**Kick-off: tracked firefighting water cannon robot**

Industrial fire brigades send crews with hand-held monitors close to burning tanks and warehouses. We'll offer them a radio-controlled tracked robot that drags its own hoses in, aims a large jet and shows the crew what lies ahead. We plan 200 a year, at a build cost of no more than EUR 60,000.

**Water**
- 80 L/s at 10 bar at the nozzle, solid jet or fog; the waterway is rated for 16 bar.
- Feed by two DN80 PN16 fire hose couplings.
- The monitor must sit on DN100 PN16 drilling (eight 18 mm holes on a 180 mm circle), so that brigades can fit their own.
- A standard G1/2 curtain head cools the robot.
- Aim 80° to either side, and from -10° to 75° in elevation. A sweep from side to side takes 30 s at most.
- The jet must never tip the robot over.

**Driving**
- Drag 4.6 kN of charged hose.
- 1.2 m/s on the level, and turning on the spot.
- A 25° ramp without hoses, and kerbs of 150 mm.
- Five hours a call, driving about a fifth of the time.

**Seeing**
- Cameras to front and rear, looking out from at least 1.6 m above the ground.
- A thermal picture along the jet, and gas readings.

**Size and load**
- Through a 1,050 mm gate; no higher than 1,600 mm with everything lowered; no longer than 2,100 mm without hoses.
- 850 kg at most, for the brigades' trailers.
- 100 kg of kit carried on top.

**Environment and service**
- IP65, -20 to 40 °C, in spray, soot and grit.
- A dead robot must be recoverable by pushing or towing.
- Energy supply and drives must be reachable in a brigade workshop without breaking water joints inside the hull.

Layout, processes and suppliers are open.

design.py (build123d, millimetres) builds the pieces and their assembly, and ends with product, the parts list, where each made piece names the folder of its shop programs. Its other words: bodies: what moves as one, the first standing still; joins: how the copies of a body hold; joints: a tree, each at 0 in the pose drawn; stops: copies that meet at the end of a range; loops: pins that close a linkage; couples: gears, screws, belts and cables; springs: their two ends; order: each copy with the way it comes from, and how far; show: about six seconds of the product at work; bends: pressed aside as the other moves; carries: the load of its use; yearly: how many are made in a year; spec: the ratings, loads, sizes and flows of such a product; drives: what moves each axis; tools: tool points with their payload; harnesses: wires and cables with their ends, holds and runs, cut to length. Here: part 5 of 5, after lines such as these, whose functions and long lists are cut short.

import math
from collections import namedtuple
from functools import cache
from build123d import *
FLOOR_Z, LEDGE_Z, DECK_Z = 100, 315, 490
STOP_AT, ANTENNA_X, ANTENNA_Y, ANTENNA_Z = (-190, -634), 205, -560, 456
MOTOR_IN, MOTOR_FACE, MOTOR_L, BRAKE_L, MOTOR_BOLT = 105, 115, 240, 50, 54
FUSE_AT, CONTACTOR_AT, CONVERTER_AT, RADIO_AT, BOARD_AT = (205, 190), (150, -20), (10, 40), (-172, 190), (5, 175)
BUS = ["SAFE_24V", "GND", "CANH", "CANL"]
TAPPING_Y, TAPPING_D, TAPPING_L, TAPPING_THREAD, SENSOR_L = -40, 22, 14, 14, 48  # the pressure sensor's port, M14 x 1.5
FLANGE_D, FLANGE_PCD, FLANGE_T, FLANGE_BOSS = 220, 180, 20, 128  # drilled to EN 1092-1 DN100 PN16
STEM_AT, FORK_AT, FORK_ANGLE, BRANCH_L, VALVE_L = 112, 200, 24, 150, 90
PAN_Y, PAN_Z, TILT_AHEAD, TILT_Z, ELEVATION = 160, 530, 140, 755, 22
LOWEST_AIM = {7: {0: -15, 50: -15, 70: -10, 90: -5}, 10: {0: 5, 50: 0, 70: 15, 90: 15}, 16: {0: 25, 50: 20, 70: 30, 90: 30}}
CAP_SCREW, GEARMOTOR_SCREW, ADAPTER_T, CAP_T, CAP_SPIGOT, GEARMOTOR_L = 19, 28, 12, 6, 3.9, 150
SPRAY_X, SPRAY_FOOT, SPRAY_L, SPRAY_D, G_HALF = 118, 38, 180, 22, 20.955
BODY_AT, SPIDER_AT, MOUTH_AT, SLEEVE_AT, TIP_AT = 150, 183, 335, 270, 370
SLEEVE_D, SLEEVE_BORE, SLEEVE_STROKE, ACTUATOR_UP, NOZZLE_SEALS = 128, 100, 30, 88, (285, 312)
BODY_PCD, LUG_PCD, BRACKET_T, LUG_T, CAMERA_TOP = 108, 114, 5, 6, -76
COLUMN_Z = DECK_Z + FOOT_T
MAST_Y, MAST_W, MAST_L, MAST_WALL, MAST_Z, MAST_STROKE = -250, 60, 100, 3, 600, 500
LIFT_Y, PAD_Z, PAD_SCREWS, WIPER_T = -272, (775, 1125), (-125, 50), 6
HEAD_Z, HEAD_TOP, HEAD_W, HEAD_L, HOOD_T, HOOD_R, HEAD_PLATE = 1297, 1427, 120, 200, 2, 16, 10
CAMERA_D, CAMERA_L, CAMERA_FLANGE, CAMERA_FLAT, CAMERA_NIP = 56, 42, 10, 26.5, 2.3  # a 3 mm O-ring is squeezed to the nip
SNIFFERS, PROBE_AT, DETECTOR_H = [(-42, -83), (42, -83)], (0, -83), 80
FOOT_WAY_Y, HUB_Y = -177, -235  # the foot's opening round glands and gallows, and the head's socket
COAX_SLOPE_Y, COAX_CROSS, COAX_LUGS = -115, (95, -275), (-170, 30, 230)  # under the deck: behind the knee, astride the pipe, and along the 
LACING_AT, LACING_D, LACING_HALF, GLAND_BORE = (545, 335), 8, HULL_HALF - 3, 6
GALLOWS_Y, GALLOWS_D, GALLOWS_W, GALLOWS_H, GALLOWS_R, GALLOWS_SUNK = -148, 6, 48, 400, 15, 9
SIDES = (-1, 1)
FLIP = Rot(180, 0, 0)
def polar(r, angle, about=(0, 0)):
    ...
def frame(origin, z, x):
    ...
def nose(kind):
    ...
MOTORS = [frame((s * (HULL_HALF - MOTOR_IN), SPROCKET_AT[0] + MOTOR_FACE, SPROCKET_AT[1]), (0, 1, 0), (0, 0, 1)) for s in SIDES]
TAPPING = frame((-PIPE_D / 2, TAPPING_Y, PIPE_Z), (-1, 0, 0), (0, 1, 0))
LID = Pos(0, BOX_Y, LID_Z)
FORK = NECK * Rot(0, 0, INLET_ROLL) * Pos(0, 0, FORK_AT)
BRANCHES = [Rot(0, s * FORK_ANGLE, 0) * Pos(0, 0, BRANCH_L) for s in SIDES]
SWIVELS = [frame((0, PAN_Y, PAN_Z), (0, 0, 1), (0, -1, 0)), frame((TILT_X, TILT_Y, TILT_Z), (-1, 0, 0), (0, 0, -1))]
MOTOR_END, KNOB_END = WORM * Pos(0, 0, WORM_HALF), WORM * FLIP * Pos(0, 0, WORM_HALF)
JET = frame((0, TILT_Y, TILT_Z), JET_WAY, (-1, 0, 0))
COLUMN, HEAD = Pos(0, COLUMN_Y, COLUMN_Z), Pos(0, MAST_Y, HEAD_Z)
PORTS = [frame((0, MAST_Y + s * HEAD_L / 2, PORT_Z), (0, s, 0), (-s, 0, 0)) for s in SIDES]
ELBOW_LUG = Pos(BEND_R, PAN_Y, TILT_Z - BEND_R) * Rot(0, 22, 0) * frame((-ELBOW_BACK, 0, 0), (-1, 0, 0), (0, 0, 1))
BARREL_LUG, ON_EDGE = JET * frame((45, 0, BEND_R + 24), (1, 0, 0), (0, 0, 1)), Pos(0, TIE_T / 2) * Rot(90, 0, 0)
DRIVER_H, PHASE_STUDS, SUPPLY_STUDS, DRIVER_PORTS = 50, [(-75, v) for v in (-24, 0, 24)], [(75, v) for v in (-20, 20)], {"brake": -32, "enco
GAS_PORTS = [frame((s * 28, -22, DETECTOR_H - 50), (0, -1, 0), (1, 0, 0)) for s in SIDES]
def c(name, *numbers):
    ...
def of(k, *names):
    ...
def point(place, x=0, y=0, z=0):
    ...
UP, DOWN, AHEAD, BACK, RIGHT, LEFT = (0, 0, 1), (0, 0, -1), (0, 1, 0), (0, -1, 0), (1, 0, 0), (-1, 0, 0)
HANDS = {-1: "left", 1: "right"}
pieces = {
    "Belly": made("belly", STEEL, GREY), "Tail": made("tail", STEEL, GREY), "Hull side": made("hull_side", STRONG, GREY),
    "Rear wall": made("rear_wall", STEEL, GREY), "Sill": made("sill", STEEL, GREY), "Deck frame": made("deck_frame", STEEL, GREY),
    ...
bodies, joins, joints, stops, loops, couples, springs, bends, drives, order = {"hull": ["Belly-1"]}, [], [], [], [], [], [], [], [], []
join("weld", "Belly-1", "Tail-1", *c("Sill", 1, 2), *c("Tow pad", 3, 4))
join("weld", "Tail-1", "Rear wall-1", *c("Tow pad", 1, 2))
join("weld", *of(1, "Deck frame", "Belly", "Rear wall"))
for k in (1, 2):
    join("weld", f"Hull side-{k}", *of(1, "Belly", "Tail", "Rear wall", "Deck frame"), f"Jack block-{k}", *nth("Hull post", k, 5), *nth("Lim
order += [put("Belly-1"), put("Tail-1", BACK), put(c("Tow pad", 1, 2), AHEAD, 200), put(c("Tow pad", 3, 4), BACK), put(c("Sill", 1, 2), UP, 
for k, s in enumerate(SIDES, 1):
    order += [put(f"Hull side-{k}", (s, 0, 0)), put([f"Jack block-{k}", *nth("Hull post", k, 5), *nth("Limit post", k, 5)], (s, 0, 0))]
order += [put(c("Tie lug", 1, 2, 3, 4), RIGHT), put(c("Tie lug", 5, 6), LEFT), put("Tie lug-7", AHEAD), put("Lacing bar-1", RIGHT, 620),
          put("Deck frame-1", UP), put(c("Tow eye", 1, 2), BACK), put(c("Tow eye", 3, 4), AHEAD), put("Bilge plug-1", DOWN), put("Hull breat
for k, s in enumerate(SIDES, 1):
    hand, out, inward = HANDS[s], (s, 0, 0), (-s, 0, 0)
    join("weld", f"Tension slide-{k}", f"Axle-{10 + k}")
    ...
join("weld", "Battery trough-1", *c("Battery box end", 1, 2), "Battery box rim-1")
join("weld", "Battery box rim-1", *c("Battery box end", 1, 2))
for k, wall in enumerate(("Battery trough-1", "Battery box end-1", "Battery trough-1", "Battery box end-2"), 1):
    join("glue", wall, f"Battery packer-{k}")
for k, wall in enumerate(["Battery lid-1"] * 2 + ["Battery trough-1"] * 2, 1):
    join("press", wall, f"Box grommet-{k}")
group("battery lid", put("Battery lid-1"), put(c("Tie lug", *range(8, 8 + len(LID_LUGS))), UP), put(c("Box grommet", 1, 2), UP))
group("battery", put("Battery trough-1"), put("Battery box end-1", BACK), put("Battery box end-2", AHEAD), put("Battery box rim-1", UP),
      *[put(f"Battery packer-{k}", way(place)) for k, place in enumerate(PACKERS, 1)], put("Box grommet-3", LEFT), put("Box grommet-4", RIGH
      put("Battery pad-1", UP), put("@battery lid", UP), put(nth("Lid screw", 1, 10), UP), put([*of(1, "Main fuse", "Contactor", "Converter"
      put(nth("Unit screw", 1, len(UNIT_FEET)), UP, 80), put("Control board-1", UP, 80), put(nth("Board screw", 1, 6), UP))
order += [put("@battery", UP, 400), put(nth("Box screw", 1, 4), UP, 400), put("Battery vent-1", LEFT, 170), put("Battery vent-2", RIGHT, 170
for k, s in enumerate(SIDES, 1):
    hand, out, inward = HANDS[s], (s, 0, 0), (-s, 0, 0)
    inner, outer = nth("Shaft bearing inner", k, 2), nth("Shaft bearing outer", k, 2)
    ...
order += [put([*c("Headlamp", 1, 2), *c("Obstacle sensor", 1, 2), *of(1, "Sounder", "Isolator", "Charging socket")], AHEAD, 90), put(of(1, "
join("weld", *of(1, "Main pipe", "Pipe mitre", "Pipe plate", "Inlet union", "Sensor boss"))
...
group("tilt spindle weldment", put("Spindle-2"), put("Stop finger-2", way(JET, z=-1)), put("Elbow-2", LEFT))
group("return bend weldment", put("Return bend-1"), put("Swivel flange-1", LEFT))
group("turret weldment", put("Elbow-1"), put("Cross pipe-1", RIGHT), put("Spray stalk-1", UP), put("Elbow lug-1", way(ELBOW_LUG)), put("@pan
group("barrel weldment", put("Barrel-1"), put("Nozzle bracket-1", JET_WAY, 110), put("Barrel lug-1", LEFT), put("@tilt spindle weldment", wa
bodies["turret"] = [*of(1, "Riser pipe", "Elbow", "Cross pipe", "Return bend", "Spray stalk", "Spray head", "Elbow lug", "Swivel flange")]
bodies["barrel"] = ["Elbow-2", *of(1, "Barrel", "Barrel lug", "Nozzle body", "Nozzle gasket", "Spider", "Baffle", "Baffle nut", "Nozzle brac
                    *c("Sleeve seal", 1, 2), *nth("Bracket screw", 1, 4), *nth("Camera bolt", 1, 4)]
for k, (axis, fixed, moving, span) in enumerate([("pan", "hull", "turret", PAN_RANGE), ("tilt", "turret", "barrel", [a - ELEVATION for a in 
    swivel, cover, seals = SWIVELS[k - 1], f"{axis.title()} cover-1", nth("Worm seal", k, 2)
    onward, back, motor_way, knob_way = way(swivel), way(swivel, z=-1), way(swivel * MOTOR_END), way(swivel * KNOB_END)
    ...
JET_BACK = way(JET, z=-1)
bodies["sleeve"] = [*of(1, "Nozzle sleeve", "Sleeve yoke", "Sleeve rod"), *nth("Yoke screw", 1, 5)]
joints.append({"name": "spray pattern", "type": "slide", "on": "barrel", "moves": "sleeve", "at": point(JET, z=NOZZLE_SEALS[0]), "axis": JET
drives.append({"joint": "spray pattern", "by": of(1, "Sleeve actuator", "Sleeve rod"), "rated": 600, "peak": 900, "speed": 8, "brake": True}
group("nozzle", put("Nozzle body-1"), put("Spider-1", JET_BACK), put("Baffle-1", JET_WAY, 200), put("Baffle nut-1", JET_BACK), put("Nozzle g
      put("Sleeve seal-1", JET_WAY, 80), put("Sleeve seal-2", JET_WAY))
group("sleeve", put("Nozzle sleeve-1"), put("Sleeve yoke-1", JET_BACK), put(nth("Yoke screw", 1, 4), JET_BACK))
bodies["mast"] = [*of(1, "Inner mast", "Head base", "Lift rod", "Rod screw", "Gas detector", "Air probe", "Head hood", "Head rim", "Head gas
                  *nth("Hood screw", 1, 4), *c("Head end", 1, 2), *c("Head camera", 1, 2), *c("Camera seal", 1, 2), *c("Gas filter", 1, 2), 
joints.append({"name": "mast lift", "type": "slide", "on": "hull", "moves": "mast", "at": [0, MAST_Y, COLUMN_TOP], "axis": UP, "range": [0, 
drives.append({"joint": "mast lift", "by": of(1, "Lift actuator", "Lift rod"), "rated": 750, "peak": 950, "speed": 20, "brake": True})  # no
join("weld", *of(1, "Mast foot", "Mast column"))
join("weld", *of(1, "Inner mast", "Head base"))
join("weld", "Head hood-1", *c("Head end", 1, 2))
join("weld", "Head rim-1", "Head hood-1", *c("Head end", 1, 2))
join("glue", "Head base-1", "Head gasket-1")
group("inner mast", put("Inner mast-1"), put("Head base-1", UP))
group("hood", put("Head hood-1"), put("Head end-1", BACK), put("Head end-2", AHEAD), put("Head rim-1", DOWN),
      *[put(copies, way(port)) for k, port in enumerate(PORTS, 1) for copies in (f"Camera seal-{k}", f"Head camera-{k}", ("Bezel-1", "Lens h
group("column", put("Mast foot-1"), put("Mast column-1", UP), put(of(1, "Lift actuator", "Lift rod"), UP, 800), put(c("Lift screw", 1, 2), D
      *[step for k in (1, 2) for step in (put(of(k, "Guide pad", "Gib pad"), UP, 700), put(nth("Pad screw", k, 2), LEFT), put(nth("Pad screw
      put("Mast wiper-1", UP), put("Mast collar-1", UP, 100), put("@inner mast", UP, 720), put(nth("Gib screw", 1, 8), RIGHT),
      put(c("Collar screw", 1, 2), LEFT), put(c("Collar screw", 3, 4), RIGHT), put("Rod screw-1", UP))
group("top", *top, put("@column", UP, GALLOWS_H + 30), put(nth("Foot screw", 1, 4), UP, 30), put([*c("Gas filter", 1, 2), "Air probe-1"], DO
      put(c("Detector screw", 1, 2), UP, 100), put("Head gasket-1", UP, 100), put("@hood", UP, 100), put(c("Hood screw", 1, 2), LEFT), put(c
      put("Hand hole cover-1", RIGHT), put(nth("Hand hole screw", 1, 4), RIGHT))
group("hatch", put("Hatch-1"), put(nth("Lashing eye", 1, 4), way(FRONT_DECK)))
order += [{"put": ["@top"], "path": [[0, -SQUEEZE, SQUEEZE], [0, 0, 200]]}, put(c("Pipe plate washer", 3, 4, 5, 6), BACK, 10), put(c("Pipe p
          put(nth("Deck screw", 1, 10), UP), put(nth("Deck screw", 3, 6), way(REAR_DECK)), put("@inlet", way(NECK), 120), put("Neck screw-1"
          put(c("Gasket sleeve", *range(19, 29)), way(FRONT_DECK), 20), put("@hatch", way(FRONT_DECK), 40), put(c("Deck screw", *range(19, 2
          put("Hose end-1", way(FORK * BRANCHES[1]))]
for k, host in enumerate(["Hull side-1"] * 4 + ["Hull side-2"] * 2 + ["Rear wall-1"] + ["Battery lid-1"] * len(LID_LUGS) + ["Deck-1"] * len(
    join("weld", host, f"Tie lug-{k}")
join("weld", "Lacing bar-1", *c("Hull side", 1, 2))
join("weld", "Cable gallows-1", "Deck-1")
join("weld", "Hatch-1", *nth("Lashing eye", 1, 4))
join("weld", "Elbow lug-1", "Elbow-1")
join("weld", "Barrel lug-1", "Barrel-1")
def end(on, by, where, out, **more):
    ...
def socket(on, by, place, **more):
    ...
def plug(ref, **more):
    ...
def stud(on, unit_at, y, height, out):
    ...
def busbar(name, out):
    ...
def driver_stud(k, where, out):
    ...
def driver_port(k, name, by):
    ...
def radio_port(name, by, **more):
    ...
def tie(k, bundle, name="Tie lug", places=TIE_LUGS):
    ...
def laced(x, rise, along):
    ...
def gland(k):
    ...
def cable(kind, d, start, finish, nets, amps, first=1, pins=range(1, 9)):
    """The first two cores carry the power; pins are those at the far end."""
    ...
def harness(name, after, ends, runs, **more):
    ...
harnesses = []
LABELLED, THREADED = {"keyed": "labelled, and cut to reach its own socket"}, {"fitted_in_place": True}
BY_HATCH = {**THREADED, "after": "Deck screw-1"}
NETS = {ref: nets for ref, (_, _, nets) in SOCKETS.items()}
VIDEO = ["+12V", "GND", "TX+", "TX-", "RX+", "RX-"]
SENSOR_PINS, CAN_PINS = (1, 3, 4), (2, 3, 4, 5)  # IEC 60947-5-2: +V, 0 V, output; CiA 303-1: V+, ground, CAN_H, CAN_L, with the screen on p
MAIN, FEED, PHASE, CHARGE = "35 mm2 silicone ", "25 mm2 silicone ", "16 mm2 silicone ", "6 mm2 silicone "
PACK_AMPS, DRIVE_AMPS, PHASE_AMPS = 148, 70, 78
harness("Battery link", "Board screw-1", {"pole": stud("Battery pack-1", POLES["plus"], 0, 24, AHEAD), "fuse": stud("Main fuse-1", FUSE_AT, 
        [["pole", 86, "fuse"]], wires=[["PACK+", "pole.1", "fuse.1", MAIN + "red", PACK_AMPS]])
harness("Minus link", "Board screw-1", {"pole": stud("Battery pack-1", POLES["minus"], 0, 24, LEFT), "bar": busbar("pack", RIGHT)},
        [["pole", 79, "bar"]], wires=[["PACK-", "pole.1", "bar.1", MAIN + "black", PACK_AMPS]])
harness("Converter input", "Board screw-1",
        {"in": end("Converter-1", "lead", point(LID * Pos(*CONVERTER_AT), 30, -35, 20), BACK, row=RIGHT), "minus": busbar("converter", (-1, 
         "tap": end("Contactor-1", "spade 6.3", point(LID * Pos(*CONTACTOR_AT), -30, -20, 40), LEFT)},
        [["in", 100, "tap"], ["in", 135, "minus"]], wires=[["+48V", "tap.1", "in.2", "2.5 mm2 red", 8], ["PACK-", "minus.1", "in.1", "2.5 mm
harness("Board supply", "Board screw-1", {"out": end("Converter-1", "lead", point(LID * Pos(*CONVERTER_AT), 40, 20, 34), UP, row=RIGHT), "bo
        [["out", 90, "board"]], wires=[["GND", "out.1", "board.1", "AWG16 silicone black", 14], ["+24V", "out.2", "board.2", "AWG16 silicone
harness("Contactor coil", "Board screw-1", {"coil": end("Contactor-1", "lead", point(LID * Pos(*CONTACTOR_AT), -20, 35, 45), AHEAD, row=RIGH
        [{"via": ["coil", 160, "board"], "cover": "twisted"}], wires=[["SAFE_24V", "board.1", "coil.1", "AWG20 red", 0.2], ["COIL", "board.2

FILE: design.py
harness("Radio feed", "Board screw-1", {"radio": end("Radio-1", "lead", point(LID * Pos(*RADIO_AT), 39, 22, 50), RIGHT, row=AHEAD), "board": plug("J10")},
        [{"via": ["radio", 70, "board"], "cover": "twisted"}],
        wires=[[net, f"board.{k}", f"radio.{k}", "AWG22 " + colour, 2.5 if k < 3 else 0.05] for k, (net, colour) in enumerate(zip(NETS["J10"], ("red", "black", "yellow", "green")), 1)])
LOAD_SIDE, LINE_SIDE = (end("Isolator-1", "ring M8", point(nose("isolator")[0], x=6 * s, z=-56), BACK, row=(s, 0, 0)) for s in SIDES)
harness("Fuse to isolator", "Isolator-1", {"fuse": stud("Main fuse-1", FUSE_AT, 25, 24, (-0.4, 1, 0)), "line": LINE_SIDE},
        [["fuse", 235, [150, 545, 370], "line"]], wires=[["FUSED+", "fuse.1", "line.1", MAIN + "red", PACK_AMPS]])
harness("Isolator and charging", "Isolator-1",
        {"load": LOAD_SIDE, "contactor": stud("Contactor-1", CONTACTOR_AT, 22, 60, AHEAD), "minus": busbar("charge", (-0.6, 1, 0)),
         "tap": end("Main fuse-1", "ferrule", point(LID * Pos(*FUSE_AT), -18, -10, 12), LEFT), "charge": socket("Charging socket-1", "ferrule", nose("charge")[0] * Pos(0, 0, -30) * FLIP, row=RIGHT, pitch=12)},
        [["minus", 235, [92, 225, 345], "lid"], ["contactor", 135, "lid"], ["lid", 119, "edge"], ["tap", 86, "edge"], ["edge", 195, "load"], ["edge", 160, "bar", 180, "charge"]],
        holds={"lid": tie(10, 15), "edge": tie(12, 15), "bar": laced(30, 9, RIGHT)},
        wires=[["SWITCHED+", "load.1", "contactor.1", MAIN + "red", PACK_AMPS],
               ["CHARGE+", "tap.1", "charge.1", CHARGE + "red", 30], ["PACK-", "minus.1", "charge.2", CHARGE + "black", 30]])
harness("Nose", "Isolator-1",
        {"board": plug("J11"), "sounder": socket("Sounder-1", "M8 4", nose("sounder")[0] * Pos(0, 0, -16) * FLIP),
         **{f"lamp{k}": socket(f"Headlamp-{k}", "M8 3", p * Pos(0, 0, -16) * FLIP) for k, p in enumerate(nose("lamp"), 1)},
         **{f"sonar{k}": socket(f"Obstacle sensor-{k}", "M12 4", p * Pos(0, 0, -40) * FLIP) for k, p in enumerate(nose("sonar"), 1)}},
        [["board", 165, "left"], ["left", 210, "lamp1"], ["left", 135, "sonar1"], ["board", 150, "right"], ["right", 210, "lamp2"], ["right", 145, [130, 570, 335], "sonar2"], ["board", 250, "sounder"]],
        holds={"left": laced(-70, -9, RIGHT), "right": laced(70, -9, RIGHT)},
        cables=[cable(f"{count}x0.34 cable", 4.4, "board", name, NETS["J11"][first - 1:first - 1 + count], amps, first, SENSOR_PINS)
                for name, first, count, amps in (("lamp1", 1, 2, 0.75), ("lamp2", 3, 2, 0.75), ("sounder", 5, 2, 0.2), ("sonar1", 7, 3, 0.05), ("sonar2", 10, 3, 0.05))])
harness("Left driver feed", "Driver screw-5",
        {"plus": stud("Contactor-1", CONTACTOR_AT, -22, 60, (-0.2, -1, 0)), "minus": busbar("left", (1, -0.6, 0)),
         "b_plus": driver_stud(1, SUPPLY_STUDS[1], AHEAD), "b_minus": driver_stud(1, SUPPLY_STUDS[0], AHEAD)},
        [["plus", 255, [150, 20, 372], "near"], ["minus", 97, "near"], ["near", 190, [0, -52, 330], "far"], ["far", 165, "b_plus"], ["far", 160, "b_minus"]], holds={"near": tie(9, 18), "far": tie(8, 18)},
        wires=[["DRIVE+", "plus.1", "b_plus.1", FEED + "red", DRIVE_AMPS], ["PACK-", "minus.1", "b_minus.1", FEED + "black", DRIVE_AMPS]])
harness("Right driver feed", "Driver screw-5",
        {"plus": stud("Contactor-1", CONTACTOR_AT, -22, 60, (1, -0.6, 0)), "minus": busbar("right", (1, -0.1, 0)),
         "b_plus": driver_stud(2, SUPPLY_STUDS[1], AHEAD), "b_minus": driver_stud(2, SUPPLY_STUDS[0], AHEAD)},
        [["plus", 200, "lid"], ["minus", 125, "lid"], ["lid", 88, "b_plus"], ["lid", 102, "b_minus"]], holds={"lid": tie(11, 15)},
        wires=[["DRIVE+", "plus.1", "b_plus.1", FEED + "red", DRIVE_AMPS], ["PACK-", "minus.1", "b_minus.1", FEED + "black", DRIVE_AMPS]])
for k, s in enumerate(SIDES, 1):
    hand, motor, after = HANDS[s].title(), MOTORS[k - 1], f"Driver screw-{4 * k}"
    inward = lambda radius, z: motor * Rot(0, 0, -45 * s) * frame((radius, 0, z), (1, 0, 0), (0, 0, 1))
    harness(f"{hand} motor", after, {"box": end(f"Drive stator-{k}", "lead", point(motor, 88, 0, 43), UP, row=(0, s, 0), pitch=12), **{n: driver_stud(k, p, BACK) for n, p in zip("uvw", PHASE_STUDS)}},
            [["box", length, n] for length, n in zip((185, 170, 155)[::s], "uvw")],
            wires=[[n.upper(), f"box.{i}", f"{n}.1", PHASE + colour, PHASE_AMPS] for i, (n, colour) in enumerate(zip("uvw", ("yellow", "green", "blue")), 1)])
    harness(f"{hand} brake", after, {"driver": driver_port(k, "brake", "M12 4"), "brake": socket(f"Drive brake-{k}", "lead", inward(60, MOTOR_L + 25))},
            [["driver", 160, "brake"]], cables=[cable("2x0.5 cable", 5, "driver", "brake", ["BRAKE+", "BRAKE-"], 1)])
    harness(f"{hand} encoder", after, {"driver": driver_port(k, "encoder", "M12 8"), "encoder": socket(f"Drive encoder-{k}", "lead", inward(28, MOTOR_L + BRAKE_L + 18))},
            [["driver", 185, "encoder"]], cables=[cable("8x0.14 screened cable", 5.4, "driver", "encoder", ["+5V", "GND", "A", "B", "HALL_U", "HALL_V", "HALL_W", "THERMISTOR"], 0.1)])
harness("Right bus", "Driver screw-5", {"board": plug("J8"), "driver": driver_port(2, "bus", "M12 5")}, [["driver", 235, "rear", 190, "front", 285, "board"]],
        holds={"rear": tie(5, 6.4), "front": tie(6, 6.4)}, cables=[cable("4x0.34 screened cable", 5.6, "board", "driver", BUS, 1.1, pins=CAN_PINS)])
harness("Rear loom", "Stop switch-1",
        {"stop": end("Stop switch-1", "lead", (*STOP_AT, LEDGE_Z - 18), DOWN), "safety": plug("J2"), "bus": plug("J3"), "driver": driver_port(1, "bus", "M12 5")},
        [["stop", 220, [-165, -634, 262], [-100, -620, 268], "wall1", 225, "side1", 300, "side2", 195, "side3", 190, "side4", 290, "safety"], ["driver", 235, "side3"], ["side4", 310, "bus"]],
        holds={"wall1": tie(7, 6.4), "side1": tie(1, 6.4), "side2": tie(2, 6.4), "side3": tie(3, 11), "side4": tie(4, 11)},
        cables=[cable("4x0.5 cable", 5.6, "safety", "stop", NETS["J2"], 2.4), cable("4x0.34 screened cable", 5.6, "bus", "driver", BUS, 1.1, pins=CAN_PINS)])
# Both antenna leads are tied under the deck and lift off with it; their plugs on the radio are undone through the hatch, like the top's others.
harness("Antennas", "Flange bolt-1",
        {"control": radio_port("left", "SMA", after=BY_HATCH["after"]), "video": radio_port("right", "SMA", after=BY_HATCH["after"]),
         **{HANDS[s]: end(name + " antenna-1", "BNC", (s * ANTENNA_X, ANTENNA_Y, ANTENNA_Z - 30), DOWN) for s, name in zip(SIDES, ("Control", "Video"))}},
        [["right", 170, "slope2", 235, "cross2", 195, [0, COAX_CROSS[1], 470], "cross1", 170, "rear", 205, "middle", 205, "front", 175, "video"],
         ["left", 170, "slope1", 290, "rear"], ["front", 165, "control"]],
        holds={"slope2": tie(23, 5), "cross2": tie(24, 5), "cross1": tie(22, 5), "slope1": tie(21, 5), "rear": tie(18, 8), "middle": tie(19, 8), "front": tie(20, 8)},
        cables=[{"kind": "coax", "d": 4, "from": "control", "to": "left"}, {"kind": "coax", "d": 4, "from": "video", "to": "right"}])
# The head's cable climbs the gallows and hangs from it in a U, which rises with the mast.
harness("Mast", "Foot screw-1",
        {"head": end("Gas detector-1", "M12 8", (12, HUB_Y, HEAD_Z + HEAD_PLATE - 4), DOWN, **THREADED), "lift": end("Lift actuator-1", "lead", (*polar(22.5, 115, (0, LIFT_Y)), COLUMN_Z + 65), (*polar(1, 115), 0)),
         "radio": radio_port("head", "M12 8", **BY_HATCH), "board": plug("J4", **BY_HATCH),
         "sensor": socket("Pressure sensor-1", "M12 4", TAPPING * Pos(0, 0, TAPPING_L + SENSOR_L), **THREADED), "pressure": plug("J12", **BY_HATCH)},
        [["head", 1090, [21, -192, 535], "down", 165, [0, GALLOWS_Y, DECK_Z + GALLOWS_H + 20], "up", 255, "foot", 110, "g5", 165, "rear", 135, "middle", 185, "front", 195, "radio"],
         ["lift", 120, "g6", 190, "rear"], ["front", 220, "board"], ["sensor", 185, "middle"], ["front", 250, "pressure"]],
        holds={**{name: {"tie": "Cable gallows-1", "at": [s * (GALLOWS_W / 2 + 5.6), GALLOWS_Y, DECK_Z + z], "along": UP, "after": "@deck"} for name, s, z in (("down", 1, 355), ("up", -1, 355), ("foot", -1, 110))},
               "g5": gland(5), "g6": gland(6), "rear": tie(13, 10), "middle": tie(14, 11.5), "front": tie(15, 11.5)},
        cables=[cable("6x0.14 screened robot cable", 5, "radio", "head", VIDEO, 0.8), cable("2x0.75 cable", GLAND_BORE, "board", "lift", NETS["J4"], 2.5),
                cable("2x0.34 screened cable", 4.4, "pressure", "sensor", NETS["J12"], 0.02, pins=SENSOR_PINS)])
for k, (s, port) in enumerate(zip(SIDES, PORTS), 1):
    harness(f"Head camera {k}", "Detector screw-1",
            {"hub": end("Gas detector-1", "JST GH 6", (s * 24, HUB_Y, HEAD_Z + HEAD_PLATE + DETECTOR_H), UP, row=RIGHT, **LABELLED), "camera": socket(f"Head camera-{k}", "JST GH 6", port * Pos(0, 0, CAMERA_NIP - CAMERA_L) * FLIP, row=RIGHT, **LABELLED)},
            [{"via": ["hub", 115, "camera"], "cover": "twisted"}], wires=[[net, f"hub.{i}", f"camera.{i}", "AWG26 " + colour, 0.25] for i, (net, colour) in enumerate(zip(VIDEO, ("red", "black", "white", "orange", "yellow", "green")), 1)])
DETECTOR = Pos(0, HUB_Y, HEAD_Z + HEAD_PLATE)
for k, name in enumerate(("Sample hose", "Exhaust hose"), 1):
    harness(name, "Detector screw-1", {"filter": socket(f"Gas filter-{k}", "fitting", HEAD * Pos(*SNIFFERS[k - 1], HEAD_PLATE + 2)), "pump": socket("Gas detector-1", "fitting", DETECTOR * GAS_PORTS[k - 1])},
            [["filter", 95, "pump"]], cables=[{"kind": "PU hose 4x2.5", "d": 4, "from": "filter", "to": "pump"}])
harness("Air probe", "Detector screw-1",
        {"hub": end("Gas detector-1", "JST GH 4", point(DETECTOR, 0, -22, 22), BACK, row=RIGHT), "probe": socket("Air probe-1", "lead", HEAD * Pos(*PROBE_AT, HEAD_PLATE + 2))},
        [["hub", 90, "probe"]], cables=[cable("4x0.08 cable", 3, "hub", "probe", ["+5V", "GND", "SDA", "SCL"], 0.01)])
MOTOR_LEAD = frame((34, 0, ADAPTER_T + GEARMOTOR_L - 15), (1, 0, 0), (0, 0, 1))
harness("Pan motor", "Yoke screw-5", {"motor": socket("Gearmotor-1", "lead", SWIVELS[0] * MOTOR_END * MOTOR_LEAD), "board": plug("J7", **BY_HATCH)},
        [["motor", 125, "deck", 160, "rear", 145, "front", 215, "board"]], holds={"deck": gland(4), "rear": tie(16, 6.4), "front": tie(17, 6.4)},
        cables=[cable("5x0.5 robot cable", GLAND_BORE, "board", "motor", NETS["J7"], 2.5)])
harness("Monitor", "Yoke screw-5",
        {"motor": socket("Gearmotor-2", "lead", SWIVELS[1] * MOTOR_END * Rot(0, 0, -90) * MOTOR_LEAD),
         "sleeve": end("Sleeve actuator-1", "lead", point(JET, 20, ACTUATOR_UP + 11, BODY_AT + 17), LEFT), "camera": end("Thermal camera-1", "lead", point(JET, 40, CAMERA_TOP - 30, 160), LEFT),
         "tilt": plug("J6", **BY_HATCH), "spray": plug("J5", **BY_HATCH), "radio": radio_port("thermal", "M12 8", **BY_HATCH)},
        [["tilt", 365, "g1", 325, "riser", 250, [-35, PAN_Y - 60, 780], "motor"], ["radio", 260, "g2", 330, "riser"], ["spray", 350, "g3", 355, "riser"],
         {"via": ["riser", 255, "barrel"], "cover": "ties"}, ["barrel", 180, "camera"], ["barrel", 165, "sleeve"]],
        holds={"g1": gland(1), "g2": gland(2), "g3": gland(3), "riser": tie(1, 13, "Elbow lug", [ELBOW_LUG]), "barrel": tie(1, 11, "Barrel lug", [BARREL_LUG])},
        cables=[cable("5x0.5 white robot cable", GLAND_BORE, "tilt", "motor", NETS["J6"], 2.5), cable("2x0.75 white robot cable", GLAND_BORE, "spray", "sleeve", NETS["J5"], 0.8),
                cable("6x0.25 white screened robot cable", GLAND_BORE, "radio", "camera", VIDEO, 0.4)])

product = {
    "name": "Tracked firefighting robot, 80 L/s",
    "yearly": 200,
    "pieces": pieces, "bodies": bodies, "joins": joins, "joints": joints, "stops": stops, "loops": loops, "couples": couples, "springs": springs, "bends": bends,
    "drives": drives, "order": order, "harnesses": harnesses,
    "tools": [{"on": "Nozzle sleeve-1", "at": point(JET, z=TIP_AT), "payload_kg": 2},  # the water in barrel and nozzle
              {"on": "Head hood-1", "at": [0, MAST_Y, HEAD_TOP], "payload_kg": 5}],
    "carries": [{"on": ["Hatch-1"], "newtons": 1000}],
    "show": [{"move": {"left track": 360, "right track": 360}, "seconds": 1.5}, {"move": {"mast lift": MAST_STROKE, "tilt": 30}, "seconds": 1.5},
             {"move": {"pan": 60, "spray pattern": SLEEVE_STROKE}, "seconds": 1}, {"move": {"pan": -50, "tilt": LOWEST_AIM[10][50] - ELEVATION}, "seconds": 1.5},
             {"move": {"pan": 0, "tilt": 0, "spray pattern": 0, "mast lift": 0}, "seconds": 1.5}],
    "spec": {"grams": 720000, "size": [910, None, 1427], "volts": 48, "watts": 6400, "ip": 65, "run_hours": 5,
             "mates": [["Monitor flange-1", f"PCD {FLANGE_PCD}"], ["Spray stalk-1", "G1/2"]],
             "flows": [{"of": "water", "bar": 10, "in": point(FORK * branch, 20, 0, VALVE_L), "out": outlet} for branch in BRANCHES
                       for outlet in (point(JET, 24, 0, MOUTH_AT - 20), [SPRAY_X, PAN_Y, TILT_Z + SPRAY_FOOT + SPRAY_L + 10])],
             "loads": [{"on": "Nozzle body-1", "newtons": 3600, "way": JET_BACK, "at": point(JET, z=BODY_AT)},  # recoil at 80 L/s
                       *[{"on": eye, "newtons": 4600, "way": BACK} for eye in c("Tow eye", 1, 2)],
                       *[{"in": wetted, "bar": 16} for wetted in of(1, "Main pipe", "Collector", "Return bend", "Nozzle body")]]},
}
